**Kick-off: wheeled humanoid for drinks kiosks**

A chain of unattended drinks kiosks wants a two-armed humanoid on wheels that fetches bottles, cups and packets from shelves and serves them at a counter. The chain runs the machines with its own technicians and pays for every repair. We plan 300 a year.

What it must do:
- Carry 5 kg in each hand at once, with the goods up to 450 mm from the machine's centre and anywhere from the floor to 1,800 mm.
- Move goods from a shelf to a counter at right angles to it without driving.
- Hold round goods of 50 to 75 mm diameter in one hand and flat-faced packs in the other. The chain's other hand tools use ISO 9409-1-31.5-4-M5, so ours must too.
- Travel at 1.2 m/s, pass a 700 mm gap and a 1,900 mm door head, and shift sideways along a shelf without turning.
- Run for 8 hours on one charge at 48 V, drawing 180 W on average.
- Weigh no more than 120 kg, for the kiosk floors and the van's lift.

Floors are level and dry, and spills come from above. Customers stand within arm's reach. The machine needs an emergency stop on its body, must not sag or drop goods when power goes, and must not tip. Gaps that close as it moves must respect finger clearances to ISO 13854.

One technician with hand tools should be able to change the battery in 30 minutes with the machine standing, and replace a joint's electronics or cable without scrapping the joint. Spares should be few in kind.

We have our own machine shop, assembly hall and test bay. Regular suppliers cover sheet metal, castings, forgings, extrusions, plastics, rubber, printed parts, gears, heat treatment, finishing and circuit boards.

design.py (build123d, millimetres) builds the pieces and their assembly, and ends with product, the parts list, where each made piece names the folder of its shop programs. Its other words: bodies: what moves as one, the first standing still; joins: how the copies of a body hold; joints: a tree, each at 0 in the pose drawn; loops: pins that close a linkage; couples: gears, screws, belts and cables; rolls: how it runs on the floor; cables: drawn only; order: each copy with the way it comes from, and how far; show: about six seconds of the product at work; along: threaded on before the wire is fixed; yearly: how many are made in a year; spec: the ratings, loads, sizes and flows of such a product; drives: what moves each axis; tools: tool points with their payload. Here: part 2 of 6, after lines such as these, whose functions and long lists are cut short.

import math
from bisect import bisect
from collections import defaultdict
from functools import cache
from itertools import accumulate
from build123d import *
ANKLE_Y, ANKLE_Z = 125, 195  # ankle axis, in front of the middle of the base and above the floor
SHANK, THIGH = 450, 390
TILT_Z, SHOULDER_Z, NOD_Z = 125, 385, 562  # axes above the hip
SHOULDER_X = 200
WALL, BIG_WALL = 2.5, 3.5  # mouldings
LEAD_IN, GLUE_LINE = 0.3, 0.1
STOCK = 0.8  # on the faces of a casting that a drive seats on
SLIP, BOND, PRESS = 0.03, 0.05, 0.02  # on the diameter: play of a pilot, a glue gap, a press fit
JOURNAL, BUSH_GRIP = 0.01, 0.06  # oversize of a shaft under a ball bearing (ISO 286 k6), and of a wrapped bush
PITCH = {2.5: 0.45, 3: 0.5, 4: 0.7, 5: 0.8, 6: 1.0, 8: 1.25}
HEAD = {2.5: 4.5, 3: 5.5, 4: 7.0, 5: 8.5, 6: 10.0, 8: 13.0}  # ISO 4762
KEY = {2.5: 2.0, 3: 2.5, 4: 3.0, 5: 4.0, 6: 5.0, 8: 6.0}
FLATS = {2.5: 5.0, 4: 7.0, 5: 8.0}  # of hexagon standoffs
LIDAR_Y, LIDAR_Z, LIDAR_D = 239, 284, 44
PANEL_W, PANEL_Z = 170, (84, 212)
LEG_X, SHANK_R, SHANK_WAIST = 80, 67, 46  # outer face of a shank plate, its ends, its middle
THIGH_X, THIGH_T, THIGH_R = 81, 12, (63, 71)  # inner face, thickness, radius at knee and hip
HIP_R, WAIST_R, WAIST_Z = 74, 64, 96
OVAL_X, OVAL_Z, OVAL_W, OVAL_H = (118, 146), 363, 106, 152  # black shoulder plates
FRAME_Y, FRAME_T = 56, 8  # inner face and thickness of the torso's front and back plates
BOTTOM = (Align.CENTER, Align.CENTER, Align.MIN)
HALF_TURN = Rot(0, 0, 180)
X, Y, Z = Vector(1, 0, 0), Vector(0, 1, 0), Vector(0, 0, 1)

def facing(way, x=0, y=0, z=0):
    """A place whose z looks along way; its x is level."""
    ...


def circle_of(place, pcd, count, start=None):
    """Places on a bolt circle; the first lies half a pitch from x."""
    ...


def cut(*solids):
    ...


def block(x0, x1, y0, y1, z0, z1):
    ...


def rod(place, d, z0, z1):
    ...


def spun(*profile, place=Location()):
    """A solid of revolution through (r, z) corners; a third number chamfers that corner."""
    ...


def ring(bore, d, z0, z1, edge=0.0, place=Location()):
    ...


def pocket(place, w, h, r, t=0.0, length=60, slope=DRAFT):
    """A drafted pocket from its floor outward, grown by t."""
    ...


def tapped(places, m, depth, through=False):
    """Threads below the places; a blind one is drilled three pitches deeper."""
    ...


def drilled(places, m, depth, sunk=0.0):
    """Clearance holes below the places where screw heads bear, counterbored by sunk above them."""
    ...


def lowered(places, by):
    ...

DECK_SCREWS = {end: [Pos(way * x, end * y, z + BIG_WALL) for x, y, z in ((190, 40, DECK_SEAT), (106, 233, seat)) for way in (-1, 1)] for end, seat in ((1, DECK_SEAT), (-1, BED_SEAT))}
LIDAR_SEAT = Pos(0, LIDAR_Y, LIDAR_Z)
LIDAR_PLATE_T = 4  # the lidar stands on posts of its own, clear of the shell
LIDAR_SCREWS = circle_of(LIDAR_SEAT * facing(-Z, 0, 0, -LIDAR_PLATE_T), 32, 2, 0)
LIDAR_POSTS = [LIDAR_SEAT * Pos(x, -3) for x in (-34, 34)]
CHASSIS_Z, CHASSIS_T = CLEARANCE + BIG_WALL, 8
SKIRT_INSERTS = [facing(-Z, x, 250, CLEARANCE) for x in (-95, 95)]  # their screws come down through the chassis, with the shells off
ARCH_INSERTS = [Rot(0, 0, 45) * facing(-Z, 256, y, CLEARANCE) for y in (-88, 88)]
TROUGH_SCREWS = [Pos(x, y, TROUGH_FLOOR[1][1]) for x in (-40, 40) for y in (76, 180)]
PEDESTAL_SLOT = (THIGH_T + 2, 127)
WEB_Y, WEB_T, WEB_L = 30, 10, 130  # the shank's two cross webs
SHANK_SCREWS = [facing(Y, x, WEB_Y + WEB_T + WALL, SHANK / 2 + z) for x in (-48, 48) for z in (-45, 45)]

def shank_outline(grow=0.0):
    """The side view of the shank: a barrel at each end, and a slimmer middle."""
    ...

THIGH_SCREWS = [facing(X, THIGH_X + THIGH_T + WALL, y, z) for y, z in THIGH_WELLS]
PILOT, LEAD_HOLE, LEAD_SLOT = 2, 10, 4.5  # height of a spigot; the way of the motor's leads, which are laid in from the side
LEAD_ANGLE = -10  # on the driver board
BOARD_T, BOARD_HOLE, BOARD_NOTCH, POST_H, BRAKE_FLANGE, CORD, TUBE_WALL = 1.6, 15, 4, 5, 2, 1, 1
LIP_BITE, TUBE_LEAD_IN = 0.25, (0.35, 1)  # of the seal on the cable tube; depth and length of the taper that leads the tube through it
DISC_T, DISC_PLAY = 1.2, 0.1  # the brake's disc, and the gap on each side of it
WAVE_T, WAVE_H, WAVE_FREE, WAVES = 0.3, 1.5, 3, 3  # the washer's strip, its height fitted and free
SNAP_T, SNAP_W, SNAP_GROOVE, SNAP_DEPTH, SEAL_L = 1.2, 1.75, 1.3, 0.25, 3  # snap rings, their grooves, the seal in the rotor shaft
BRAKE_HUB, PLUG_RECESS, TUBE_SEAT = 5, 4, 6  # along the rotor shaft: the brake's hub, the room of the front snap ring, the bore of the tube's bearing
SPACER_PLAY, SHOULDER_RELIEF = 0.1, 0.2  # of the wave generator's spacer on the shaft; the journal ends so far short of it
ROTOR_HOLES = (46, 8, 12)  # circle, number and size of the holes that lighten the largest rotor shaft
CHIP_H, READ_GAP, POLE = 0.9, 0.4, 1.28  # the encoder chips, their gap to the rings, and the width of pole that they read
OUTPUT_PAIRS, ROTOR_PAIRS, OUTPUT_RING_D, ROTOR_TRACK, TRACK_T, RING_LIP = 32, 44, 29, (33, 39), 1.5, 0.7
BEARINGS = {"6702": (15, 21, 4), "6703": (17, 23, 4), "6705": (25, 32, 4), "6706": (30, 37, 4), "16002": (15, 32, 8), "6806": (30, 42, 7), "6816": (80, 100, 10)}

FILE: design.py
class Drive:
    """The sizes of a drive. Its output face is z = 0 and looks up; reducer, motor, brake and board follow downward."""

    def __init__(self, size, d, plate, seat, mount, output, gear, motor, shaft, pilot, brake, board, torque, grams, tail=None):
        self.size, self.d, self.plate, self.seat, self.pilot_d, self.grams = size, d, plate, seat, pilot, grams
        self.pcd, self.count, self.m, self.screw = mount
        self.out_d, self.out_pcd, self.out_count, self.out_m, self.out_screw, self.grip = output
        self.gear_l, self.cup_d, self.ratio, self.gear_nm = gear
        self.stator_d, self.stack, self.overhang, self.gap_d, self.rotor_bore, self.motor_nm, self.lead_d = motor
        self.bearing_name, self.end_bearing_name, self.tube_bearing_name, self.nose_d = shaft
        self.bearing, self.end_bearing = BEARINGS[self.bearing_name], BEARINGS[self.end_bearing_name]
        self.tube, self.tube_seat, self.tube_bearing_w = BEARINGS[self.tube_bearing_name]
        self.brake_d, self.brake_l, self.brake_nm, self.end_m, self.end_screw = brake
        self.board_name, self.board_d = board
        self.rated, self.peak = torque
        self.hub_t = self.grip + self.out_m  # what is bolted to the output
        self.flat = self.nose_d / 2 - 0.2 * (self.nose_d - self.tube_seat)  # from the axis to the flat on each end of the rotor shaft
        self.spigot_d = self.cup_d + 2
        self.post_pcd = self.board_d - 7
        self.tail_d = tail or d  # the motor housing behind its threads, and the end plate
        self.lead_r = self.stator_d / 2 - 1
        self.disc_d = self.brake_d - 3 if self.brake_d < self.post_pcd else self.post_pcd - 5
        self.front = -plate - 1
        self.back = self.front - self.gear_l
        self.front_bearing = self.back - 1.5 - self.bearing[2]
        self.spacer_foot = self.front_bearing + self.bearing[2]
        self.shoulder = self.spacer_foot - SHOULDER_RELIEF
        self.stack_top = self.front_bearing - 1 - self.overhang
        self.stack_foot = self.stack_top - self.stack
        self.plate_top = self.stack_foot - self.overhang - 1
        self.rear_bearing = self.plate_top - self.end_bearing[2]
        self.housing_end = self.plate_top - PILOT
        self.plate_foot = self.rear_bearing - WAVE_H - 1
        self.hub_end = self.plate_foot - 0.5 - BRAKE_HUB
        self.brake_foot = self.plate_foot - self.brake_l
        self.brake_face = self.plate_foot - BRAKE_FLANGE
        self.board_top = self.brake_foot - POST_H
        self.posts_beside = self.brake_d < self.post_pcd  # the board's posts then stand on the brake's ears, not on its back
        self.post_foot = self.brake_face if self.posts_beside else self.brake_foot
        self.shaft_end = self.brake_foot - 1
        self.tracks = self.board_top + CHIP_H + READ_GAP
        self.tube_end = self.tracks + RING_LIP
        self.cup_floor = self.front - round(0.45 * self.gear_l)
        self.tip = self.cup_floor - 1.5
        self.grooves = (self.tip - PLUG_RECESS, self.hub_end - SNAP_GROOVE)

    def mount_holes(self, at=Location()):
        """Where the heads of the screws bear that hold link, reducer and motor housing together."""
        return circle_of(at * Pos(0, 0, -1 - self.m), self.pcd, self.count, 0 if self.count == 6 else None)

    def output_holes(self, at=Location()):
        return circle_of(at * Pos(0, 0, self.grip), self.out_pcd, self.out_count, 0 if self.out_count == 6 else None)

    def end_holes(self, z, at=Location()):
        return circle_of(at * facing(-Z, 0, 0, z), (self.stator_d + self.tail_d - 1) / 2, 3, 30)

    def posts(self, z, at=Location()):
        return circle_of(at * facing(-Z, 0, 0, z), self.post_pcd, 3, 90)

    def lead_way(self):
        """The motor's leads pass the end plate here, and go on outside the brake."""
        return Rot(0, 0, -LEAD_ANGLE) * Pos(self.lead_r, 0, 0)


# Each rating is the lesser of the reducer's own and the motor's torque times the ratio at two thirds' efficiency.
# Sizes 20, 25 and 40 have reducers of the high-torque series.
# With its full load beyond 0.9 m from the shoulder an arm asks up to 93 N m of size 25, which the controller allows for a minute at a time.
ARM_BOARD, LEG_BOARD = ("Arm driver board", 61), ("Leg driver board", 80)
SOCKETS = {  # the mouths on each board: x, y, and the angle at which they look
    ARM_BOARD[0]: {"in": (-18, 1, 0), "out": (0, 14.5, 270), "motor": (18, -5, 0), "signal in": (-16, 13, 0), "signal out": (12, 16, 270)},
    LEG_BOARD[0]: {"in": (-17, 2, 0), "motor": (26, 9, 270), "brake": (20, -20, 90), "signal in": (-22, 15, 0)},
}
SIZE_17 = Drive(
    17, d=62, plate=6, seat=47, pilot=21, board=ARM_BOARD,
    mount=(56, 4, 3, 25),  # bolt circle, screws, thread, length
    output=(42, 32, 4, 4, 16, 3),  # face, bolt circle, screws, thread, screw length, grip
    gear=(18, 42, 120, 24),  # length, flexspline, ratio, rated N m
    motor=(50, 8, 4, 35, 26, 0.25, 1.6),  # stator, stack, end winding, stator bore, rotor bore, N m, each phase's lead
    shaft=("6705", "6705", "6702", 24),  # its bearings, that of the cable tube inside it, its ends
    brake=(48, 9, 0.4, 2.5, 10),  # body, length, N m, thread and length of its screws
    torque=(20, 37),  # rated, peak
    grams=(215, 100, 45, 83, 33, 75),  # circular spline, flexspline, wave generator, stator, rotor, brake
)
SIZE_20 = Drive(
    20, d=72, plate=6, seat=56, pilot=21, board=ARM_BOARD, mount=(66, 6, 3, 35), output=(50, 38, 6, 4, 16, 4), gear=(24, 50, 160, 52),
    motor=(60, 10, 4.5, 43, 33, 0.5, 1.8), shaft=("6705", "6705", "6702", 24), brake=(60, 9, 0.7, 2.5, 10), torque=(52, 60), grams=(330, 205, 85, 140, 54, 110),
)
SIZE_25 = Drive(
    25, d=86, plate=8, seat=67, pilot=23, board=ARM_BOARD, mount=(78, 6, 4, 45), output=(62, 48, 6, 5, 20, 4), gear=(31, 62, 160, 87),
    motor=(70, 12, 4.5, 51, 40, 0.9, 2.1), shaft=("6706", "6706", "6703", 28), brake=(62, 10, 1.2, 3, 12), torque=(87, 120), grams=(580, 390, 170, 214, 82, 160),
)
SIZE_40 = Drive(
    40, d=126, tail=113, plate=12, seat=100, pilot=28, board=LEG_BOARD, mount=(115, 8, 6, 60), output=(80, 66, 10, 6, 30, 6), gear=(41, 94, 160, 382),
    motor=(100, 20, 5.5, 75, 62, 3.1, 2.1), shaft=("6806", "6706", "6703", 28), brake=(80, 16, 4, 3, 12), torque=(330, 453), grams=(1680, 1200, 525, 620, 224, 450),
)
SIZES = (SIZE_17, SIZE_20, SIZE_25, SIZE_40)
WASHERS = {4: (4.3, 9, 0.8), 5: (5.3, 10, 1)}  # ISO 7089
CAST_GRIP = {4: 7.2, 5: 8}  # a casting under an output's screws, which have washers there


def drive_seat(d, at, lead_in=LEAD_IN):
    """In a link's wall: the H7 pilot bore and the bolt circle for a drive's housing."""
    mouth = [(d.seat / 2, d.front + lead_in)] if lead_in else []
    cut(spun((0, -1), (d.seat / 2, -1), *mouth, (d.seat / 2 + lead_in, d.front), (0, d.front), place=at))
    drilled(d.mount_holes(at), d.m, d.plate - d.m, d.m)


def output_seat(d, at, thickness=None, cast=False):
    """In the link that a drive turns: the H7 pilot bore, which the cable passes, and the bolt circle."""
    top, r = thickness or d.hub_t, d.pilot_d / 2
    grip = CAST_GRIP[d.out_m] if cast else d.grip
    cut(spun((0, 0), (r + LEAD_IN, 0), (r, LEAD_IN), (r, top), (0, top), place=at))
    drilled(lowered(d.output_holes(at), d.grip - grip), d.out_m, grip, top - grip)


def make_circular_spline(d):
    """The reducer's case, with the outer ring of its crossed roller bearing and its lip seal."""
    inner, pilot = d.cup_d / 2 + 0.3, (d.seat - SLIP) / 2
    with BuildPart() as case:
        add(spun((inner, d.front + PILOT), (pilot, d.front + PILOT, LEAD_IN), (pilot, d.front), (d.d / 2, d.front, 0.5), (d.d / 2, d.back), (d.spigot_d / 2, d.back), (d.spigot_d / 2, d.back + PILOT), (inner, d.back + PILOT)))
        cut(ring(d.spigot_d + 2.6, d.spigot_d + 5.6, d.back, d.back + 0.8 * CORD))
        drilled(d.mount_holes(), d.m, d.screw)
    return case.part


def flexspline_threads(d):
    return lowered(d.output_holes(), d.grip - d.front), d.out_m, d.out_screw - d.grip + d.front + 1.5


def make_flexspline(d):
    """The cup, on the inner ring of the crossed roller bearing."""
    r, rim = d.cup_d / 2, d.back + PILOT
    with BuildPart() as cup:
        add(spun((d.pilot_d / 2, d.front), (r, d.front, 0.5), (r, rim), (r - 0.8, rim), (r - 0.8, d.cup_floor), (d.pilot_d / 2, d.cup_floor)))
        tapped(*flexspline_threads(d), through=True)
    return cup.part


def keyed_bore(d):
    """A hub's bore: the flat carries the torque, and a snap ring holds the hub against its spacer or the shaft's shoulder."""
    return rod(Location(), d.nose_d + SLIP, d.shaft_end, 0).cut(block(d.flat + SLIP / 2, 30, -30, 30, d.shaft_end, 0))


def make_wave_generator(d):
    with BuildPart() as plug:
        add(ring(d.tube, d.cup_d - 2, d.back + PILOT, d.tip, 0.5))
        cut(keyed_bore(d), rod(Location(), d.nose_d + 6, d.grooves[0], d.tip))
    return plug.part


def make_rotor_spacer(d):
    """A reducer that is driven back pushes its wave generator out of the cup; this ring leads that thrust into the front bearing's inner ring."""
    bore, r, length = (d.nose_d + SPACER_PLAY) / 2, d.bearing[0] / 2 + 1, d.back + PILOT - d.spacer_foot
    with BuildPart() as spacer:
        add(spun((bore, 0, LEAD_IN), (r, 0, 0.15), (r, length, 0.15), (bore, length, LEAD_IN)))
    return spacer.part


def make_snap_ring(shaft):
    with BuildPart() as clip:
        add(ring(shaft - 2 * SNAP_DEPTH, shaft + 2 * (SNAP_W - SNAP_DEPTH), 0, SNAP_T))
        cut(block(0, shaft, -1.5, 1.5, 0, SNAP_T))
    return clip.part


def make_shaft_seal(shaft, d):
    """Its lip runs on the cable tube, and keeps the reducer's grease from the encoders."""
    with BuildPart() as seal:
        add(spun((shaft / 2 + 0.6, 0), (d / 2 + 0.05, 0, LEAD_IN), (d / 2 + 0.05, SEAL_L), (d / 2 - 1, SEAL_L), (d / 2 - 1, 1), (shaft / 2 + 1.2, 1), (shaft / 2 + 0.6, SEAL_L), (shaft / 2 - LIP_BITE, SEAL_L - 0.4)))
    return seal.part


def make_output_flange(d):
    """The cable tube is pressed in against a lip, whose broken edge leads the cables out."""
    r, pilot, bore, lip = d.out_d / 2, (d.pilot_d - SLIP) / 2, (d.tube - PRESS) / 2, d.tube / 2 - TUBE_WALL
    with BuildPart() as flange:
        add(spun(
            (bore, 0), (lip, 0), (lip, PILOT, 1), (pilot, PILOT, LEAD_IN), (pilot, 0), (r, 0, 0.5), (r, d.front, 0.5),
            (pilot, d.front), (pilot, d.front - PILOT, LEAD_IN), (bore, d.front - PILOT, LEAD_IN),
        ))
        drilled(lowered(d.output_holes(), d.grip), d.out_m, -d.front)
    return flange.part


def make_cable_tube(d):
    """Hardened and ground, as the seal's lip runs on it at the motor's speed."""
    r, (deep, long) = d.tube / 2, TUBE_LEAD_IN
    with BuildPart() as tube:
        add(spun((r - TUBE_WALL, 0), (r - deep, 0), (r, -long), (r, d.tube_end + long), (r - deep, d.tube_end), (r - TUBE_WALL, d.tube_end)))
    return tube.part


def make_motor_housing(d):
    spigot, seat, bore = (d.spigot_d - SLIP) / 2, (d.bearing[1] + SLIP) / 2, (d.stator_d + BOND) / 2
    depth = d.screw + d.back + 1 + d.m + 2 * PITCH[d.m]
    collar = d.back - depth - 5 * PITCH[d.m]
    step = [(d.d / 2, collar, 0.5), (d.tail_d / 2, collar)] if d.tail_d < d.d else []
    with BuildPart() as housing:
        add(spun(
            (seat - 1, d.back + 1.5), (spigot, d.back + 1.5, LEAD_IN), (spigot, d.back), (d.d / 2, d.back, LEAD_IN), *step, (d.tail_d / 2, d.housing_end, LEAD_IN),
            (bore, d.housing_end, LEAD_IN), (bore, d.stack_top), (bore - 1, d.stack_top), (bore - 1, d.front_bearing),
            (seat, d.front_bearing, LEAD_IN), (seat, d.back - 1.5), (seat - 1, d.back - 1.5),
        ))
        tapped(lowered(d.mount_holes(), -d.back - 1 - d.m), d.m, depth)
        tapped(d.end_holes(d.housing_end), d.end_m, d.end_screw - 4.5)
    return housing.part


def make_stator(d):
    """Laminations and potted windings."""
    bore, r = d.gap_d / 2, d.stator_d / 2
    with BuildPart() as stator:
        add(ring(d.gap_d, d.stator_d, d.stack_foot, d.stack_top, 0.4))
        add(ring(2 * bore + 2.6, 2 * r - 4, d.stack_foot - d.overhang, d.stack_top + d.overhang, 1))
    return stator.part


def make_rotor(d):
    with BuildPart() as rotor:
        add(spun((d.rotor_bore / 2, d.stack_foot - 2), (d.gap_d / 2 - 0.5, d.stack_foot - 2), (d.gap_d / 2 - 0.5, d.stack_top + 2), (d.rotor_bore / 2, d.stack_top + 2, 0.4)))
    return rotor.part


def rotor_shaft_blank(d):
    """Bored at the front for the seal, and at the back for the cable tube's bearing."""
    bore, nose, journal, seat = (d.tube + 3) / 2, d.nose_d / 2, (d.bearing[0] + JOURNAL) / 2, (d.rotor_bore - BOND) / 2
    heel, mouth = min(journal + 1, seat), (d.tube_seat - PRESS / 2) / 2
    step = [(seat, d.stack_foot - 2, LEAD_IN), (heel, d.stack_foot - 2)] if seat > heel else []
    return spun(
        (bore, d.tip - SEAL_L), (mouth, d.tip - SEAL_L), (mouth, d.tip, LEAD_IN), (nose, d.tip, LEAD_IN), (nose, d.shoulder), (journal, d.shoulder, 0.15),
        (journal, d.front_bearing), (heel, d.front_bearing), (heel, d.stack_top + 3.5), (seat + 1.5, d.stack_top + 3.5), (seat + 1.5, d.stack_top + 2), (seat, d.stack_top + 2), *step,
        (heel, d.plate_top), (journal, d.plate_top), (journal, d.hub_end + BRAKE_HUB, 0.15), (nose, d.hub_end + BRAKE_HUB), (nose, d.shaft_end, LEAD_IN),
        (mouth, d.shaft_end, LEAD_IN), (mouth, d.shaft_end + TUBE_SEAT), (bore, d.shaft_end + TUBE_SEAT),
    )


def make_rotor_shaft(d):
    with BuildPart() as shaft:
        add(rotor_shaft_blank(d))
        cut(*[ring(d.nose_d - 2 * SNAP_DEPTH, d.nose_d + 1, z, z + SNAP_GROOVE) for z in d.grooves])
        cut(*[block(d.flat, 30, -30, 30, *ends) for ends in ((d.shoulder, d.tip), (d.shaft_end, d.hub_end + BRAKE_HUB))])
        if d is SIZE_40:
            cut(*[rod(p, ROTOR_HOLES[2], d.stack_foot - 2, d.stack_top + 3.5) for p in circle_of(Location(), *ROTOR_HOLES[:2])])
    return shaft.part


def make_end_plate(d):
    spigot, seat = d.stator_d / 2, (d.end_bearing[1] + JOURNAL) / 2
    with BuildPart() as plate:
        add(spun(
            (seat, d.plate_top, LEAD_IN), (spigot, d.plate_top, LEAD_IN), (spigot, d.housing_end), (d.tail_d / 2, d.housing_end), (d.tail_d / 2, d.plate_foot, LEAD_IN),
            (seat - 2.2, d.plate_foot), (seat - 2.2, d.rear_bearing - WAVE_H), (seat, d.rear_bearing - WAVE_H),
        ))
        drilled(d.end_holes(d.plate_foot), d.end_m, d.housing_end - d.plate_foot)
        cut(rod(d.lead_way(), LEAD_HOLE, d.plate_foot, d.plate_top), block(0, 20, -LEAD_SLOT / 2, LEAD_SLOT / 2, d.plate_foot, d.plate_top).moved(d.lead_way()))
        if d.posts_beside:
            tapped(d.posts(d.plate_foot), 2.5, d.housing_end - d.plate_foot, through=True)
    return plate.part


def raceway(bore, d, width, play=0.0):
    """The inner ring's outside, with the groove in which the balls run."""
    r, groove = bore / 2 + 0.17 * (d - bore) + play, 0.08 * (d - bore)
    return [(r, 0), (r, 0.3 * width + play), (r - groove, 0.35 * width + play), (r - groove, 0.65 * width - play), (r, 0.7 * width - play), (r, width)]


def make_inner_ring(bore, d, width):
    with BuildPart() as inner:
        add(spun((bore / 2, 0, 0.3), *raceway(bore, d, width), (bore / 2, width, 0.3)))
    return inner.part


def make_outer_ring(bore, d, width):
    """With the balls and seals."""
    with BuildPart() as outer:
        add(spun((d / 2, 0, 0.3), *raceway(bore, d, width, 0.04), (d / 2, width, 0.3)))
    return outer.part


def make_wave_spring(d):
    """As fitted, pressed down from its free height against the rear bearing's outer ring."""
    rise, turns = (WAVE_H - WAVE_T) / 2, [k * math.pi / (4 * WAVES) for k in range(8 * WAVES)]
    rims = [[(r * math.cos(a), r * math.sin(a), d.rear_bearing - WAVE_H + rise * (1 + math.cos(WAVES * a))) for a in turns] for r in (d.end_bearing[1] / 2 - 2, d.end_bearing[1] / 2 - 0.2)]
    with BuildPart() as spring:
        add(Solid.extrude(Face.make_surface_from_curves(*[Edge.make_spline(rim, periodic=True) for rim in rims]), Z * WAVE_T))
    return spring.part


def make_o_ring(bore, cord):
    with BuildPart() as seal:
        Torus((bore + cord) / 2, cord / 2)
    return seal.part


def brake_threads(d):
    """In its outer pole, for the board's posts."""
    return [] if d.posts_beside else d.posts(d.brake_foot), 2.5, 7


def make_brake(d):
    """A closed ring that holds coil, springs and armature; the disc turns in the gap behind its flange, which has ears for the screws."""
    screws = d.end_holes(d.brake_face) + d.posts(d.brake_face) * d.posts_beside
    with BuildPart() as brake:
        with BuildSketch(Plane.XY.offset(d.brake_face)):
            for p in screws:
                SlotCenterPoint((0.75 * p.position.X, 0.75 * p.position.Y), (p.position.X, p.position.Y), HEAD[d.end_m] + 1.5)
        extrude(amount=BRAKE_FLANGE)
        add(rod(Location(), d.brake_d, d.brake_foot, d.plate_foot))
        cut(rod(Location(), d.nose_d + 5, d.brake_foot, d.plate_foot), rod(Location(), d.disc_d + 1, d.brake_face - DISC_T - 2 * DISC_PLAY, d.brake_face))
        drilled(screws, d.end_m, BRAKE_FLANGE)
        if not d.posts_beside:
            tapped(*brake_threads(d), through=True)
    return brake.part


def make_brake_disc(d):
    face = d.brake_face - DISC_PLAY
    with BuildPart() as disc:
        add(ring(d.tube, d.nose_d + 4, d.hub_end, d.hub_end + BRAKE_HUB))
        add(ring(d.nose_d + 2, d.disc_d, face - DISC_T, face))
        cut(keyed_bore(d))
    return disc.part


def make_rotor_encoder_ring(d):
    """Clocked by the shaft's flat, and pressed on until its lip meets the end. Its track lies one and a half poles' width outside those of the output's ring."""
    bore, (inner, outer) = (d.nose_d - PRESS) / 2, (v / 2 for v in ROTOR_TRACK)
    with BuildPart() as rim:
        add(spun(
            (d.tube_seat / 2, d.shaft_end), (bore, d.shaft_end), (bore, d.shaft_end + 3, LEAD_IN), (bore + 1.5, d.shaft_end + 3), (bore + 1.5, d.shaft_end + 0.5), (outer, d.shaft_end + 0.5),
            (outer, d.tracks), (inner, d.tracks), (inner, d.shaft_end - RING_LIP), (d.tube_seat / 2, d.shaft_end - RING_LIP),
        ))
        add(rod(Location(), d.nose_d + 1, d.shaft_end, d.shaft_end + 2.5) & block(d.flat + SLIP, 30, -30, 30, d.shaft_end, 0))
    return rim.part


def make_output_encoder_ring(d):
    """Pressed on until its lip meets the cable tube's end."""
    bore, lip, back = (d.tube - PRESS) / 2, d.tube / 2 - TUBE_WALL, d.tracks + TRACK_T
    with BuildPart() as rim:
        add(spun(
            (lip, d.tracks, LEAD_IN), (lip, d.tube_end), (bore, d.tube_end), (bore, d.shaft_end + 1.5, LEAD_IN), (bore + 1.5, d.shaft_end + 1.5),
            (bore + 1.5, back), (OUTPUT_RING_D / 2, back), (OUTPUT_RING_D / 2, d.tracks),
        ))
    return rim.part


def make_driver_board(d):
    with BuildPart() as board:
        Cylinder(d / 2, BOARD_T, align=BOTTOM)
        Hole(BOARD_HOLE / 2)
        with PolarLocations((d - 7) / 2, 3, 90):
            Hole(2.7 / 2)
        with PolarLocations(d / 2 - 1, 1, LEAD_ANGLE):
            Hole(BOARD_NOTCH)  # the motor's leads come round the edge here
    return board.part


# ---- Standard parts


def socket(top, key, depth):
    with BuildSketch(Plane.XY.offset(top), mode=Mode.PRIVATE) as hexagon:
        RegularPolygon(key / 2, 6, major_radius=False)
    extrude(hexagon.sketch, amount=-depth, mode=Mode.SUBTRACT)


def make_screw(m, length):
    with BuildPart() as screw:
        add(spun((0, -length), (m / 2, -length, 0.1 * m), (m / 2, 0), (HEAD[m] / 2, 0), (HEAD[m] / 2, m, 0.1 * m), (0, m)))
        socket(m, KEY[m], 0.55 * m)
    return screw.part


def make_button_screw(m, length):
    with BuildPart() as screw:
        add(spun((0, -length), (m / 2, -length, 0.1 * m), (m / 2, 0), (0.95 * m, 0), (0.95 * m, 0.1 * m), (0.75 * m, 0.35 * m), (0.42 * m, 0.55 * m), (0, 0.55 * m)))
        socket(0.55 * m, 0.64 * m, 0.35 * m)
    return screw.part


def make_tapping_screw():
    with BuildPart() as screw:
        add(spun((0, -13), (0.3, -13), (1.45, -10.7), (1.45, 0), (2.75, 0), (2.75, 2.4, 0.9), (0, 2.4)))
        socket(2.4, 2, 1.3)
    return screw.part


STUD = 6  # the male end of a standoff


def make_standoff(m, length):
    with BuildPart() as standoff:
        with BuildSketch():
            RegularPolygon(FLATS[m] / 2, 6, major_radius=False, rotation=30)
        extrude(amount=length)
        add(rod(Location(), m, -STUD, 0))
        tapped([Pos(0, 0, length)], m, min(length - 1, 3 * m), through=True)
    return standoff.part


BATTERY_STUD, ROD_SCREW = (8, 10, 6, 11, 13, 5.5), (10, 16, 8, 13, 16, 7)  # ISO 7379: diameter and length of shoulder, thread and head


def make_shoulder_screw(d, length, m, thread_l, head_d, head_l):
    r, top = (d - SLIP) / 2, length + head_l
    with BuildPart() as screw:
        add(spun((0, -thread_l), (m / 2, -thread_l, 0.1 * m), (m / 2, 0), (r, 0), (r, length), (head_d / 2, length), (head_d / 2, top, 0.5), (0, top)))
        socket(top, d / 2, 0.55 * head_l)
    return screw.part


def make_set_screw(m, length):
    with BuildPart() as screw:
        add(spun((0, -length), (m / 2, -length, 0.12 * m), (m / 2, 0), (0, 0)))
        socket(0, m / 2, 0.75 * m)
    return screw.part


def make_flanged_bush(bore, d, length, flange_d, flange_t):
    """The flange stands on z = 0, the body points down."""
    with BuildPart() as bush:
        add(spun((bore / 2, -length), (d / 2, -length, LEAD_IN), (d / 2, 0), (flange_d / 2, 0), (flange_d / 2, flange_t), (bore / 2, flange_t)))
    return bush.part


LEG_CLAMP, ARM_CLIP, CLAMP_STUD = (19, 13.6, 7.2), (4.5, 7.6, 4.8), 4  # to the middle of the loop, its width and height; the thread


def make_cable_clamp(height, width, d):
    """Its loop takes two cables side by side."""
    with BuildPart() as clamp:
        add([rod(Location(), 3, -CLAMP_STUD, 0), block(-3.5, 3.5, -2.5, 2.5, 0, height - d / 2 - 0.5)])
        with BuildSketch(Plane(facing(Y, 0, 0, height))):
            SlotOverall(width + 3, d + 3)
            SlotOverall(width, d, mode=Mode.SUBTRACT)
        extrude(amount=2.5, both=True)
    return clamp.part


def make_nut(m):
    with BuildPart() as nut:
        with BuildSketch():
            RegularPolygon(HEAD[m] / 2, 6, major_radius=False)
            Circle(m / 2, mode=Mode.SUBTRACT)
        extrude(amount=0.8 * m)
    return nut.part


def make_pin(d, length):
    with BuildPart() as pin:
        add(spun((0, 0), (d / 2, 0, 0.4), (d / 2, length, 0.4), (0, length)))
    return pin.part


def make_washer(bore, d, thickness):
    with BuildPart() as washer:
        add(ring(bore, d, 0, thickness))
    return washer.part


# ---- Inside the base

FLOOR = CHASSIS_Z + CHASSIS_T
WHEEL_R, WHEEL_W, WHEEL_AT = 80, 46, 238  # the last: from the middle of the base to the wheel's inner face
ROLLERS, ROLLER_R = 8, 10.5
CORNERS = [Rot(0, 0, 45 + 90 * k) for k in range(4)]
QUARTERS = [Rot(0, 0, 90 * k) for k in range(4)]
AXLE = facing(X, WHEEL_AT - 14, 0, WHEEL_R)  # where the servo seats on its bracket
BRACKET_T, BRACKET_W, SERVO_D, SERVO_L, SERVO_PILOT = 12, 92, 84, 75, 56
SERVO_SCREWS = circle_of(Pos(0, 0, BRACKET_T - 5), 72, 4)
HUB_SCREWS = circle_of(Pos(0, 0, 14 + 12), 30, 4)
BRACKET_FEET = [facing(-Z, WHEEL_AT - 8, y, FLOOR) for y in (-38, 38)]
PEDESTAL_FEET = [facing(-Z, THIGH_X + THIGH_T / 2, y, FLOOR - ANKLE_Z) for y in (-55, -42, 42, 55)]
ANKLE = Pos(0, ANKLE_Y, ANKLE_Z)
BATTERY_FEET = [Pos(x, -228, FLOOR + 4) for x in (-76, 76)]  # lugs outside the pack's metal case: no screw comes near a cell
BATTERY_STUDS = [Pos(x, 0, FLOOR) for x in (-76, 76)]  # the pack slides in from behind, and its forks go under their heads
LUG_T = 4  # feet of the bought boxes
BOXES = {  # length, width, height, and where each stands
    "Contactor": ((40, 40, 58), [Pos(-130, y, FLOOR) for y in (-24, 24)]),
    "Precharge resistor": ((50, 16, 16), [Pos(-130, -62, FLOOR)]),
    "Precharge relay": ((36, 30, 30), [Pos(-206, -84, FLOOR)]),
    "Fuse holder": ((56, 22, 30), [Pos(-225, 0, FLOOR) * Rot(0, 0, 90)]),
    "Fuse block": ((36, 40, 30), [Pos(-188, 0, FLOOR) * Rot(0, 0, 90)]),
    "Converter fuse": ((36, 16, 24), [Pos(188, 0, FLOOR) * Rot(0, 0, 90)]),
    "Converter": ((92, 62, 38), [Pos(132, 0, FLOOR) * Rot(0, 0, 90)]),
    "Safety relay": ((96, 22.5, 114), [Pos(222, 0, FLOOR) * Rot(0, 0, 90)]),
    "Base controller": ((90, 22, 70), [Pos(250, 0, FLOOR) * Rot(0, 0, 90)]),
    "Network switch": ((70, 22, 90), [Pos(-250, 0, FLOOR) * Rot(0, 0, 90)]),
    "Control fuses": ((36, 40, 30), [Pos(206, -84, FLOOR)]),
    "Brake chopper": ((120, 60, 45), [Pos(0, 128, FLOOR)]),
}
PANEL_T, PANEL_Y = 3, -272
PANEL = Pos(0, PANEL_Y, FLOOR)
PANEL_FEET = [Pos(x, 18, PANEL_T) for x in (-57, -19, 19, 57)]
PANEL_PARTS = {name: facing(-Y, x, 0, 158) for name, x in (("Service socket", -52), ("Main switch", 0), ("Charging socket", 52))}  # over the battery, with room behind for their plugs
POST_D = 13


def lugs(length, at=Location()):
    return [at * Pos(way * (length / 2 + 6), 0, LUG_T) for way in (-1, 1)]


def on_floor(places):
    return [Pos(p.position.X, p.position.Y, FLOOR) for p in places]


def make_post(top):
    with BuildPart() as post:
        Cylinder(POST_D / 2, top - FLOOR, align=BOTTOM)
        tapped([facing(-Z)], 6, 15)
        tapped([Pos(0, 0, top - FLOOR)], 4, 10)
    return post.part


def make_lidar_plate():
    with BuildPart() as plate:
        with BuildSketch(Plane(LIDAR_SEAT)):
            SlotOverall(90, 36)
            Circle(7, mode=Mode.SUBTRACT)
        extrude(amount=-LIDAR_PLATE_T)
        drilled(LIDAR_POSTS, 4, LIDAR_PLATE_T)
        drilled(LIDAR_SCREWS, 3, LIDAR_PLATE_T)
    return plate.part


def make_chassis_plate():
    side = [(222, 114), (114, 222), (138, 246), (75, 264), (-75, 264), (-138, 246)]
    with BuildPart() as plate:
        with BuildSketch(Plane.XY.offset(CHASSIS_Z)) as outline:
            Polygon(*[(q * Pos(x, y)).position for q in QUARTERS for x, y in side], align=None)
            fillet(outline.vertices(), 5)
            with Locations((0, -96)):
                RectangleRounded(112, 252, 20, mode=Mode.SUBTRACT)
            with PolarLocations(174, 2, 225, 180):  # under the rear servos
                Circle(47.5, mode=Mode.SUBTRACT)
            with Locations((0, 128)):
                RectangleRounded(110, 80, 20, mode=Mode.SUBTRACT)
            with Locations((132, 0)):
                RectangleRounded(46, 78, 20, mode=Mode.SUBTRACT)
            with Locations((0, 207)):
                RectangleRounded(140, 36, 14, mode=Mode.SUBTRACT)
            with Locations((-214, 80), (214, 84)):
                Circle(22, mode=Mode.SUBTRACT)
            for x, length in ((-230, 54), (230, 88)):  # air for the boxes at the sides
                with Locations((x, 0)):
                    RectangleRounded(48, length, 10, mode=Mode.SUBTRACT)
            with Locations((0, 264)):  # over the front skirt's flange
                RectangleRounded(146, 32, 10, mode=Mode.SUBTRACT)
        extrude(amount=CHASSIS_T)
        drilled(lowered([c * p for c in CORNERS for p in BRACKET_FEET] + [ANKLE * q * p for q in QUARTERS[::2] for p in PEDESTAL_FEET], -CHASSIS_T), 6, CHASSIS_T)
        drilled(on_floor(DECK_SCREWS[1] + DECK_SCREWS[-1] + LIDAR_POSTS), 6, CHASSIS_T)
        drilled(on_floor([q * p for q in QUARTERS for p in SKIRT_INSERTS + ARCH_INSERTS]), 4, CHASSIS_T)
        threads = TROUGH_SCREWS + BATTERY_FEET + [PANEL * p for p in PANEL_FEET] + [p for size, places in BOXES.values() for at in places for p in lugs(size[0], at)]
        tapped(on_floor(threads), 4, CHASSIS_T, through=True)
        tapped(BATTERY_STUDS, 6, CHASSIS_T, through=True)
    return plate.part


def make_wheel_bracket():
    with BuildPart() as bracket:
        with BuildSketch(Plane(AXLE)):
            Circle(BRACKET_W / 2)
            Rectangle(BRACKET_W, WHEEL_R - FLOOR, align=(Align.CENTER, Align.MAX))
            Circle(SERVO_PILOT / 2, mode=Mode.SUBTRACT)
            with Locations((0, FLOOR - WHEEL_R)):
                Rectangle(BRACKET_W, 10, align=(Align.CENTER, Align.MAX), mode=Mode.SUBTRACT)
        extrude(amount=BRACKET_T)
        drilled([AXLE * p for p in SERVO_SCREWS], 5, BRACKET_T, 5)
        tapped(BRACKET_FEET, 6, 14)
    return bracket.part


SERVO_THREADS = (lowered(SERVO_SCREWS, BRACKET_T - 5), 5, 11)
SERVO_OUTPUT_THREADS = (lowered(HUB_SCREWS, 12), 5, 10)


def make_wheel_servo():
    with BuildPart() as case:
        pilot = (SERVO_PILOT - SLIP) / 2
        add(spun((0, -SERVO_L), (34, -SERVO_L, 2), (34, -42), (SERVO_D / 2, -42, 2), (SERVO_D / 2, 0), (pilot, 0), (pilot, 8, 0.5), (21.1, 8), (21.1, -14), (0, -14)))
        tapped(*SERVO_THREADS, through=True)
    return case.part


def make_wheel_servo_output():
    with BuildPart() as flange:
        add(spun((0, -13.9), (21, -13.9), (21, 14, 0.5), (8, 14), (8, 18, 0.5), (0, 18)))
        tapped(*SERVO_OUTPUT_THREADS, through=True)
    return flange.part


def make_wheel_hub():
    with BuildPart() as hub:
        add(spun((8.02, 14), (54, 14, 2), (54, 14 + WHEEL_W, 2), (24, 14 + WHEEL_W, 2), (24, 26), (8.02, 26)))
        for j, way in enumerate((-1, 1)):
            with Locations((0, 0, 14 + WHEEL_W / 2 + way * (ROLLER_R + 1))), PolarLocations(62, ROLLERS, 180 * (1 + j) / ROLLERS):
                Box(21, 3, 12)  # spokes, between the rollers
        drilled(HUB_SCREWS, 5, 12)
    return hub.part


def make_wheel_rollers():
    axle, half = WHEEL_R - ROLLER_R, 23
    end = math.sqrt(WHEEL_R**2 - half**2) - axle
    with BuildPart() as row:
        with BuildSketch(mode=Mode.PRIVATE) as barrel:
            with BuildLine():
                ThreePointArc((end, -half), (ROLLER_R, 0), (end, half))
                Polyline((end, half), (0, half), (0, -half), (end, -half))
            make_face()
        roller = revolve(barrel.sketch, Axis.Y, mode=Mode.PRIVATE)
        with PolarLocations(axle, ROLLERS):
            add(roller)
        with BuildSketch():
            RegularPolygon(axle + 1.5, ROLLERS, major_radius=False, rotation=180 / ROLLERS)
            RegularPolygon(axle - 1.5, ROLLERS, major_radius=False, rotation=180 / ROLLERS, mode=Mode.SUBTRACT)
        extrude(amount=1.5, both=True)
    return row.part


def make_battery():
    with BuildPart() as pack:
        add([block(-68, 68, -236, 46, FLOOR, FLOOR + 82), block(-68, 68, -236, -90, FLOOR, FLOOR + 140)])
        chamfer(pack.edges().filter_by(Axis.Y), 3)
        with Locations(*lowered(BATTERY_FEET, LUG_T)):
            Box(24, 24, LUG_T, align=BOTTOM)
        drilled(BATTERY_FEET, 4, LUG_T)
        with Locations(*BATTERY_STUDS):
            Box(24, 24, BATTERY_STUD[1] - 0.3, align=BOTTOM)
        cut(*[block(-4.3, 4.3, -4.5, 12, 0, BATTERY_STUD[1]).moved(p) for p in BATTERY_STUDS])
    return pack.part


def make_box(length, width, height):
    with BuildPart() as case:
        Box(length, width, height, align=BOTTOM)
        fillet(case.edges().filter_by(Axis.Z), 4)
        with BuildSketch():
            SlotOverall(length + 24, 12)
        extrude(amount=LUG_T)
        drilled(lugs(length), 4, LUG_T)
    return case.part


def bend(x0, x1, t):
    """The quarter round between a leg on z = 0 and an upright leg on y = 0, with one thickness of inside radius."""
    return ring(2 * t, 4 * t, x0, x1, place=facing(X, 0, 2 * t, 2 * t)) & block(x0, x1, 0, 2 * t, 0, 2 * t)


def make_rear_panel():
    half, t = PANEL_W / 2 + 3, PANEL_T
    with BuildPart() as panel:
        add([block(-half, half, 2 * t, 30, 0, t), bend(-half, half, t), block(-half, half, 0, t, 2 * t, PANEL_Z[1] + 3 - FLOOR)])
        drilled(PANEL_FEET, 4, t)
        cut(*[rod(p, 22.3, -t, 0) for p in PANEL_PARTS.values()])  # IEC 60947-5-1 panel holes
        cut(*[pocket(facing(-Y, -40, t, z), 60, 4, 1.9, length=t, slope=0) for z in range(62, 103, 10)])
    return panel.part


def make_panel_part(knob):
    """A switch or socket for a 22 mm hole; a knob below zero is a mouth."""
    with BuildPart() as part:
        add(spun((0, -26), (11, -26, 1), (11, 0), (14.5, 0), (14.5, 3, 1), (8, 3), (8, 3 + knob), (0, 3 + knob)))
    return part.part


def make_panel_nut():
    with BuildPart() as nut:
        with BuildSketch():
            RegularPolygon(13.5, 6, major_radius=False)
            Circle(11, mode=Mode.SUBTRACT)
        extrude(amount=-4)
    return nut.part


LIDAR_THREADS = (circle_of(facing(-Z), 32, 2, 0), 3, 6)


def make_lidar():
    with BuildPart() as lidar:
        Cylinder(LIDAR_D / 2, 24, align=BOTTOM)
        with Locations((0, 0, 23)):
            Sphere(LIDAR_D / 2 - 3)
        tapped(*LIDAR_THREADS, through=True)
    return lidar.part


def make_ultrasonic_sensor():
    with BuildPart() as sensor:
        add(spun((0, -14), (7.15, -14, 1), (7.15, 0.6), (11, 0.6), (11, 2, 0.8), (6, 2), (6, 1.4), (0, 1.4)))
    return sensor.part


# ---- Leg

LEG_DRIVE = facing(X, THIGH_X)  # each leg drive turns the right member; the left one runs on a stub
LEG_BEARING = BEARINGS["6816"]
WEB_SCREWS = [facing(X, LEG_X - 5, way * (WEB_Y + WEB_T / 2), SHANK / 2 + z) for way in (1, -1) for z in (-55, 0, 55)]
LEG_INNER = LEG_X - SIZE_40.plate


def make_ankle_pedestal():
    foot = FLOOR - ANKLE_Z
    with BuildPart() as pedestal:
        with BuildSketch(Plane(LEG_DRIVE)) as side:
            Polygon((-62, foot), (62, foot), (62, 48), (-62, 48), align=None)
            fillet(side.vertices().group_by(Axis.Y)[-1], 55)
            with Locations((0, foot)):
                RectangleRounded(70, 176, 12, mode=Mode.SUBTRACT)  # a wheel servo reaches in here
        extrude(amount=THIGH_T)
        output_seat(SIZE_40, LEG_DRIVE)
        tapped(PEDESTAL_FEET, 6, 14)
    return pedestal.part


def make_pedestal_seal():
    """As fitted; free, its openings are 0.5 smaller all round, so that they grip the pedestal's legs. Between these it closes the slot."""
    half = THIGH_T / 2
    with BuildPart() as seal:
        add([pocket(Pos(0, 0, -WALL), *[v - 2 * BOND for v in PEDESTAL_SLOT], 1, length=WALL, slope=0), block(-half - 4, half + 4, -64.8, 64.8, 0, 1.5)])
        cut(*[block(-half, half, *sorted((way * 31.9, way * 62)), -WALL - 1, 2) for way in (-1, 1)])
    return seal.part


def shank_plate():
    extrude(shank_outline().moved(Pos(LEG_INNER, 0, 0)), amount=SIZE_40.plate, dir=X)
    cut(pocket(facing(-X, LEG_X - 2.5, 0, SHANK / 2), 2 * WEB_Y - 4, SHANK - 150, 12, slope=0))
    drilled(WEB_SCREWS, 5, 7, 5)


def bearing_seat(at):
    """For a leg's support bearing, from the outside."""
    cut(rod(at, LEG_BEARING[1] - PRESS, -1 - LEG_BEARING[2], 0), rod(at, LEG_BEARING[1] - 5, -20, 0))


def make_shank_drive_plate():
    with BuildPart() as plate:
        shank_plate()
        for z in (0, SHANK):
            drive_seat(SIZE_40, Pos(0, 0, z) * LEG_DRIVE)
    return plate.part


def make_shank_bearing_plate():
    with BuildPart() as plate:
        shank_plate()
        for z in (0, SHANK):
            bearing_seat(Pos(0, 0, z) * LEG_DRIVE)
    return plate.part


def make_shank_web():
    with BuildPart() as web:
        with BuildSketch(Plane(facing(Y, 0, WEB_Y, SHANK / 2))):
            Rectangle(2 * LEG_INNER, WEB_L)
            RectangleRounded(76, WEB_L - 40, 16, mode=Mode.SUBTRACT)
        extrude(amount=WEB_T)
        tapped([facing(X * way, way * LEG_INNER, p.position.Y, p.position.Z) for way in (-1, 1) for p in WEB_SCREWS[:3]], 5, 11)
        tapped(lowered(SHANK_SCREWS, WALL), 3, WEB_T, through=True)
    return web.part


def make_support_stub():
    d, r, pilot = SIZE_40, (LEG_BEARING[0] + JOURNAL) / 2, (SIZE_40.pilot_d - SLIP) / 2
    with BuildPart() as stub:
        add(spun((11, PILOT, 1), (pilot, PILOT, LEAD_IN), (pilot, 0), (r + 3, 0), (r + 3, -1), (r, -1), (r, -12, 0.8), (11, -12, 6)))
        tapped(lowered(d.output_holes()[::2], d.grip), d.out_m, 12, through=True)
    return stub.part


THIGH_CLAMPS = [facing(X, THIGH_X + THIGH_T, 0, z) for z in (44, 340)]
BOX_W, BOX_L, BOX_R, BOX_Z, BOX_DEEP, BOX_WALL, BOX_FLOOR, LID_T = 122, 268, 18, 187, 24, 6, 2.5, 1.5  # each member is a closed box against twist
THIGH_EDGE = 4
LID_SEAT = facing(X, THIGH_X + BOX_DEEP, 0, BOX_Z)
LID_SCREWS = [Pos(way * (BOX_W - BOX_WALL) / 2, y, LID_T) for way in (-1, 1) for y in (-114, -38, 38, 114)]

def make_thigh_member():
    lean = math.asin((THIGH_R[1] - THIGH_R[0]) / THIGH)
    (a, b), (c, e) = [(r * math.cos(lean), z - r * math.sin(lean)) for r, z in zip(THIGH_R, (0, THIGH))]
    with BuildPart() as member:
        with BuildSketch(Plane(LEG_DRIVE)):
            with BuildLine():
                ThreePointArc((-a, b), (0, -THIGH_R[0]), (a, b))
                Line((a, b), (c, e))
                ThreePointArc((c, e), (0, THIGH + THIGH_R[1]), (-c, e))
                Line((-c, e), (-a, b))
            make_face()
        extrude(amount=THIGH_T)
        for z, way in ((0, -1), (THIGH, 1)):  # beyond the hubs, only the edge that shows
            with BuildSketch(Plane(facing(X, THIGH_X + THIGH_EDGE, 0, z))):
                Polygon(*[(way * y, way * h) for y, h in ((80, -45), (80, 80), (-80, 80), (-80, -45), (-24, 42), (24, 42))], align=None)
            extrude(amount=THIGH_T, mode=Mode.SUBTRACT)
        add(pocket(facing(X, THIGH_X, 0, BOX_Z), BOX_W, BOX_L, BOX_R, length=BOX_DEEP, slope=0))
        cut(pocket(facing(X, THIGH_X + BOX_FLOOR, 0, BOX_Z), BOX_W - 2 * BOX_WALL, BOX_L - 2 * BOX_WALL, BOX_R - BOX_WALL, slope=0))
        for z in (0, THIGH):
            output_seat(SIZE_40, Pos(0, 0, z) * LEG_DRIVE)
        tapped(lowered(THIGH_SCREWS, WALL) + THIGH_CLAMPS, 3, 7)
        tapped([LID_SEAT * p for p in lowered(LID_SCREWS, LID_T)], 3, 8)
    return member.part


def make_thigh_lid():
    with BuildPart() as lid:
        with BuildSketch():
            RectangleRounded(BOX_W, BOX_L, BOX_R)
        extrude(amount=LID_T)
        drilled(LID_SCREWS, 3, LID_T)
    return lid.part


HIP_BORE, HIP_RIB_R = 138, 64.5
HIP_SEAT_D, HIP_PILOT, HIP_PILOT_L = 127, 130.4, 3  # faced for the reducer; bored in the ribs for the end ring
HIP_WAY, HIP_WAY_D, HIP_WAY_ENDS = Pos(-22, 0, 66.5) * Rot(0, 60, 0), 16, (-30, 18)  # eases the cables' turn up into the waist's drive
HIP_END_SCREWS = circle_of(facing(-X, -LEG_X + 4), HIP_BORE, 6, 0)
YAW_DRIVE = facing(-Z, 0, 0, WAIST_Z)
WAIST_BEARING, WAIST_ROLLERS = (70, 100, 13), (84.2, 4.9)  # crossed rollers carry the upper body beside the reducer's own; their circle and size
WAIST_BEARING_Z, RING_SHOULDERS, CLAMP_DISC_T = 80, (78, 91), 5  # its lower face; the shoulders that its inner and outer ring lie between
CUP_GAP, DISC_GAP = 0.2, 0.1  # over the cup and under the clamp disc, so that their screws pull on the bearing's rings
HIP_PAD = YAW_DRIVE * Pos(0, 0, CLAMP_DISC_T)


def hip_form():
    """The barrel and the waist's neck."""
    neck = spun((0, 20), (WAIST_R + 3, 20), (WAIST_R + 3, 60), (WAIST_R, 80), (WAIST_R, WAIST_Z - 2), (0, WAIST_Z - 2))
    return rod(facing(X) * Rot(0, 0, -90), 2 * HIP_R, -LEG_INNER, LEG_X).fuse(neck)


def hip_cores():
    pad, seat, shoulder, rim = HIP_PAD.position.Z + STOCK, WAIST_BEARING[0] / 2 + STOCK, RING_SHOULDERS[0] / 2, WAIST_R - 4.5
    steps = [(0, pad), (seat, pad), (seat, WAIST_BEARING_Z + STOCK), (shoulder, WAIST_BEARING_Z + STOCK), (shoulder, 62), (rim, 62), (rim, WAIST_Z + 10), (0, WAIST_Z + 10)]
    moat = spun(*steps).cut(rod(facing(X), 2 * HIP_R + 2, -LEG_X, LEG_X))
    ribs = [rod(p, 2 * (HIP_BORE / 2 - HIP_RIB_R), -2 * LEG_X, 50) for p in HIP_END_SCREWS]
    return moat, rod(facing(X), HIP_BORE, -LEG_X - 30, LEG_INNER - STOCK).cut(*ribs)


def make_hip_housing():
    with BuildPart() as housing:
        add(hip_form())
        cut(*hip_cores())
        cut(rod(facing(X), HIP_SEAT_D, 60, LEG_INNER), rod(facing(X), HIP_PILOT, -LEG_X, HIP_PILOT_L + 0.5 - LEG_INNER))
        drive_seat(SIZE_40, LEG_DRIVE, lead_in=0)  # no chamfer mill reaches this deep
        seat, pad = (WAIST_BEARING[0] - JOURNAL) / 2, HIP_PAD.position.Z  # g6
        cut(spun((0, pad), (seat, pad, LEAD_IN), (seat, WAIST_BEARING_Z), (seat + 10, WAIST_BEARING_Z), (seat + 10, WAIST_Z), (0, WAIST_Z)))
        output_seat(SIZE_25, HIP_PAD, 31, cast=True)
        cut(*[rod(p, 13, CAST_GRIP[5] - SIZE_25.grip, 175) for p in SIZE_25.output_holes(HIP_PAD)])  # the driver comes up through these
        cut(rod(HIP_WAY, HIP_WAY_D, HIP_WAY_ENDS[0], HIP_WAY_ENDS[1] + 5))
        tapped(lowered(HIP_END_SCREWS, 8), 4, 10)
    return housing.part


def make_hip_end_ring():
    at, seat, pilot, nose = HALF_TURN * LEG_DRIVE, (LEG_BEARING[1] - PRESS) / 2, (HIP_PILOT - SLIP) / 2, -13 - HIP_PILOT_L
    with BuildPart() as end:
        add(spun((seat, -1, LEAD_IN), (HIP_R, -1, 0.5), (HIP_R, -13), (pilot, -13), (pilot, nose, 0.5), (pilot - 4, nose), (pilot - 4, -13.5), (seat - 2.5, -13.5), (seat - 2.5, -11), (seat, -11), place=at))
        drilled(HIP_END_SCREWS, 4, 8, 4)
    return end.part


# ---- Waist and torso frame

EAR = (47, 55)  # the yoke's ears, from and to in y
YOKE_Z, WAIST_CUP_D, WAIST_CUP_LIP = WAIST_Z + 1, 117, 3
WAIST_CUP_PLAY = 0.2  # on the yoke's spigot: the reducer centres the yoke before the cup's screws are tightened
WAIST_CUP_SCREWS = [p for p in circle_of(Pos(0, 0, YOKE_Z + SIZE_25.plate), (WAIST_CUP_D + WAIST_BEARING[1]) / 2, 12) if abs(p.position.Y) < EAR[0]]
TILT_DRIVE_Z, TILT_CRANK, TILT_LEVER = 252, 54, 70
TILT_DRIVE = facing(Y, 0, FRAME_Y, TILT_DRIVE_Z)
TILT_ROD = math.hypot(TILT_DRIVE_Z - TILT_Z, TILT_LEVER - TILT_CRANK)
TILT_PIN, PIVOT_BUSH, TILT_BUSH, TILT_ROD_T, TILT_ROD_PLAY = 12, 14, 12, 8, 0.2
TILT_BOSS_D, TILT_BOSS_Y = 18, 34  # the rod's screws stand with their shoulders in H7 bores of these bosses, so that their threads aren't bent
TILT_SCREW_Y = TILT_BOSS_Y + ROD_SCREW[1] - TILT_ROD_T - TILT_ROD_PLAY
PIN_LOCKS = [Pos(0, way * sum(EAR) / 2, TILT_Z + 14) for way in (-1, 1)]
FRAME_TIES = [facing(-Y, x, FRAME_Y, 208) for x in (-77, 77)]  # both plates share the thrust when the torso leans
FRAME_OUT, FRAME_TOP, SIDE_X = FRAME_Y + FRAME_T, 432, OVAL_X[0]
FRAME_OUTLINE = [(22, 103), (68, 165), (96, 230), (SIDE_X, 335), (SIDE_X, 416), (50, FRAME_TOP)]
SIDE_SCREW_Z = (340, 350, 375, 400, 410)  # a pair at each end of the joint, where they hold the arm's moment best
SIDE_SCREWS = [facing(Y, way * (SIDE_X - 4), FRAME_OUT - 4, z) for way in (1, -1) for z in SIDE_SCREW_Z]
DECK_T = 6
NECK_DECK_SCREWS = [Pos(x, way * (FRAME_Y + 4), FRAME_TOP + DECK_T) for way in (1, -1) for x in (-28, 28)]
ARM_1_DRIVE = facing(X, SIDE_X + 1 - SHOULDER_X)
COMPUTER, CONTROLLER, BRANCH_FUSES, SPEAKER = (110, 92, 52), (96, 50, 20), (48, 26, 22), (34, 28, 24)
COMPUTER_POST, COMPUTER_Z = 25, 318  # it hangs on two standoffs and reaches in through the back plate, fan first
COMPUTER_AT = facing(Y, 0, -FRAME_OUT - COMPUTER_POST - LUG_T, COMPUTER_Z)
COMPUTER_SCREWS = [p * facing(-Z, 0, 0, -LUG_T) for p in lugs(COMPUTER[0], COMPUTER_AT)]
CONTROLLER_AT, BRANCH_FUSES_AT = facing(Y, 0, FRAME_OUT, 322), facing(-Y, 0, FRAME_Y, 322)
FAN, FAN_T, FAN_BORE, FAN_PITCH, BAFFLE_T = 40, 10, 37.4, 32, 1
BAFFLE_Z = FRAME_TOP + DECK_T
FANS_AT = [Pos(x, 0, BAFFLE_Z + BAFFLE_T) for x in (-64, 64)]
FAN_SCREWS = [Pos(way * FAN_PITCH / 2, way * FAN_PITCH / 2, FAN_T) for way in (-1, 1)]
SPEAKERS_AT = [facing(-Y, way * 86, FRAME_Y, 264) * Rot(0, 0, 90) for way in (-1, 1)]


def make_waist_bearing_outer_ring():
    (_, d, width), (circle, roller) = WAIST_BEARING, WAIST_ROLLERS
    r, deep, middle = circle / 2 + 0.25, roller / math.sqrt(2), width / 2
    with BuildPart() as outer:
        add(spun((r, 0), (d / 2, 0, 0.6), (d / 2, width, 0.6), (r, width), (r, middle + deep), (r + deep, middle), (r, middle - deep)))
    return outer.part


def make_waist_bearing_inner_ring():
    """With the rollers."""
    (bore, _, width), (circle, roller) = WAIST_BEARING, WAIST_ROLLERS
    r, deep, middle = circle / 2 - 0.25, roller / math.sqrt(2) + 0.45, width / 2
    with BuildPart() as inner:
        add(spun((r, 0), (bore / 2, 0, 0.6), (bore / 2, width, 0.6), (r, width), (r, middle + deep), (r + deep, middle), (r, middle - deep)))
    return inner.part


def make_waist_bearing_cup():
    """Its screws draw the bearing's outer ring up against the yoke's spigot."""
    r, seat, lip, foot = WAIST_CUP_D / 2, (WAIST_BEARING[1] + JOURNAL) / 2, RING_SHOULDERS[1] / 2, WAIST_BEARING_Z - WAIST_CUP_LIP
    top = YOKE_Z - CUP_GAP
    with BuildPart() as cup:
        add(spun((seat, top, LEAD_IN), (r, top, LEAD_IN), (r, foot, 1), (lip, foot), (lip, WAIST_BEARING_Z), (seat, WAIST_BEARING_Z)))
        tapped(lowered(WAIST_CUP_SCREWS, SIZE_25.plate + CUP_GAP), 4, 10)
    return cup.part


def make_waist_clamp_disc():
    """It pinches the bearing's inner ring before it meets the hip. Both ends are faced to the measured stack, so that the gap is kept and the two bearings don't strain each other."""
    d, spigot, rim = SIZE_25, (WAIST_BEARING[0] - SLIP) / 2, WAIST_Z - WAIST_BEARING_Z - WAIST_BEARING[2]
    foot = CLAMP_DISC_T - DISC_GAP
    with BuildPart() as disc:
        add(spun((d.pilot_d / 2, 0, LEAD_IN), (RING_SHOULDERS[0] / 2, 0, LEAD_IN), (RING_SHOULDERS[0] / 2, rim), (spigot, rim), (spigot, foot, LEAD_IN), (d.pilot_d / 2, foot)))
        drilled(lowered(d.output_holes(), d.grip - CLAMP_DISC_T), d.out_m, CLAMP_DISC_T)
    return disc.part


def rod_screw_seat(at):
    """At the end of the screw's shoulder: the bore for it, and the thread behind."""
    r, deep = ROD_SCREW[0] / 2, TILT_SCREW_Y - TILT_BOSS_Y
    cut(spun((0, 0), (r, 0), (r, deep - LEAD_IN), (r + LEAD_IN, deep), (0, deep), place=at))
    tapped([at], ROD_SCREW[2], EAR[1] - TILT_SCREW_Y, through=True)


def make_waist_yoke():
    foot, r, tip = YOKE_Z, 49, TILT_LEVER + TILT_BOSS_D / 2
    with BuildPart() as yoke:
        with BuildSketch(Plane.XY.offset(foot)):
            Circle(WAIST_CUP_D / 2)
            Rectangle(WAIST_CUP_D + 1, 2 * EAR[1], mode=Mode.INTERSECT)
            Rectangle(2 * r, 2 * EAR[1])
            Rectangle(WAIST_CUP_D / 2, EAR[1], align=(Align.MIN, Align.MIN))  # under the lever
        extrude(amount=SIZE_25.plate)
        add(ring(RING_SHOULDERS[1], WAIST_BEARING[1] - WAIST_CUP_PLAY, WAIST_BEARING_Z + WAIST_BEARING[2], foot))
        with BuildSketch(Plane.XZ.offset(EAR[0])) as rear:
            Polygon((-r, foot), (r, foot), (r, foot + 8), (12, TILT_Z + 14), (-12, TILT_Z + 14), (-r, foot + 8), align=None)
            fillet(rear.vertices().group_by(Axis.Y)[-1], 12)
        with BuildSketch(Plane.XZ.offset(-EAR[1])) as front:
            Polygon((-r, foot), (WAIST_CUP_D / 2, foot), (tip, TILT_Z - 8), (tip, TILT_Z + 14), (-12, TILT_Z + 14), (-r, foot + 8), align=None)
            fillet(front.vertices().sort_by(Axis.Y)[-3:], 8)
        extrude(amount=EAR[1] - EAR[0])
        add(Solid.extrude(front.sketch.face(), Y * (TILT_BOSS_Y - EAR[1])) & block(r, tip, 0, EAR[1], foot, TILT_DRIVE_Z))
        fillet([e for e in yoke.edges().filter_by(Axis.Z) if (e.center() - (r, EAR[0], e.center().Z)).length < 0.01], 4.5)
        drive_seat(SIZE_25, YAW_DRIVE)
        drilled(WAIST_CUP_SCREWS, 4, SIZE_25.plate)
        cut(rod(facing(Y, 0, 0, TILT_Z), TILT_PIN - PRESS, -60, 60))
        tapped(PIN_LOCKS, 4, 10, through=True)
        rod_screw_seat(facing(-Y, TILT_LEVER, TILT_SCREW_Y, TILT_Z))
    return yoke.part


def make_tilt_crank():
    d = SIZE_25
    with BuildPart() as crank:
        with BuildSketch(Plane.XY.offset(d.front)) as side:
            Circle(45)
            with Locations((-TILT_CRANK / 2, 0)):
                SlotCenterToCenter(TILT_CRANK, 20)
            fillet([v for v in side.vertices() if abs(math.hypot(v.X, v.Y) - 45) < 0.01 and v.X < 0], 12)
        extrude(amount=d.plate)
        drive_seat(d, Location())
        add(rod(Pos(-TILT_CRANK, 0, 0), TILT_BOSS_D, TILT_BOSS_Y - FRAME_Y, d.front))
        rod_screw_seat(facing(-Z, -TILT_CRANK, 0, TILT_SCREW_Y - FRAME_Y))
    return crank.part


def link_bar(length, eye, waist, thickness, bore):
    """A rod with two eyes, along x from the origin."""
    with BuildPart(mode=Mode.PRIVATE) as bar:
        with BuildSketch() as side:
            with Locations((0, 0), (length, 0)):
                Circle(eye / 2)
            Rectangle(length, waist, align=(Align.MIN, Align.CENTER))
            fillet([v for v in side.vertices() if abs(abs(v.Y) - waist / 2) < 0.01], 12)
            with Locations((0, 0), (length, 0)):
                Circle(bore / 2, mode=Mode.SUBTRACT)
        extrude(amount=thickness)
    return bar.part


def make_tilt_rod():
    return link_bar(TILT_ROD, 20, 12, TILT_ROD_T, TILT_BUSH)


def frame_plate(*windows):
    """A plate of the torso frame, in the front one's place; windows: x, z, width, height, corner."""
    with BuildSketch(Plane.XZ.offset(-FRAME_OUT), mode=Mode.PRIVATE) as face:
        Polygon(*FRAME_OUTLINE, *[(-x, z) for x, z in FRAME_OUTLINE[::-1]], align=None)
        for x, z, *sizes in ((0, 182, 76, 56, 14), *windows):
            with Locations(*{(-x, z), (x, z)}):
                RectangleRounded(*sizes, mode=Mode.SUBTRACT)
    extrude(face.sketch, amount=FRAME_T)
    cut(rod(facing(Y, 0, 0, TILT_Z), PIVOT_BUSH, FRAME_Y, FRAME_OUT))
    drilled(lowered(SIDE_SCREWS, -4), 4, FRAME_T)
    tapped(lowered(NECK_DECK_SCREWS[:2], DECK_T), 4, 10)
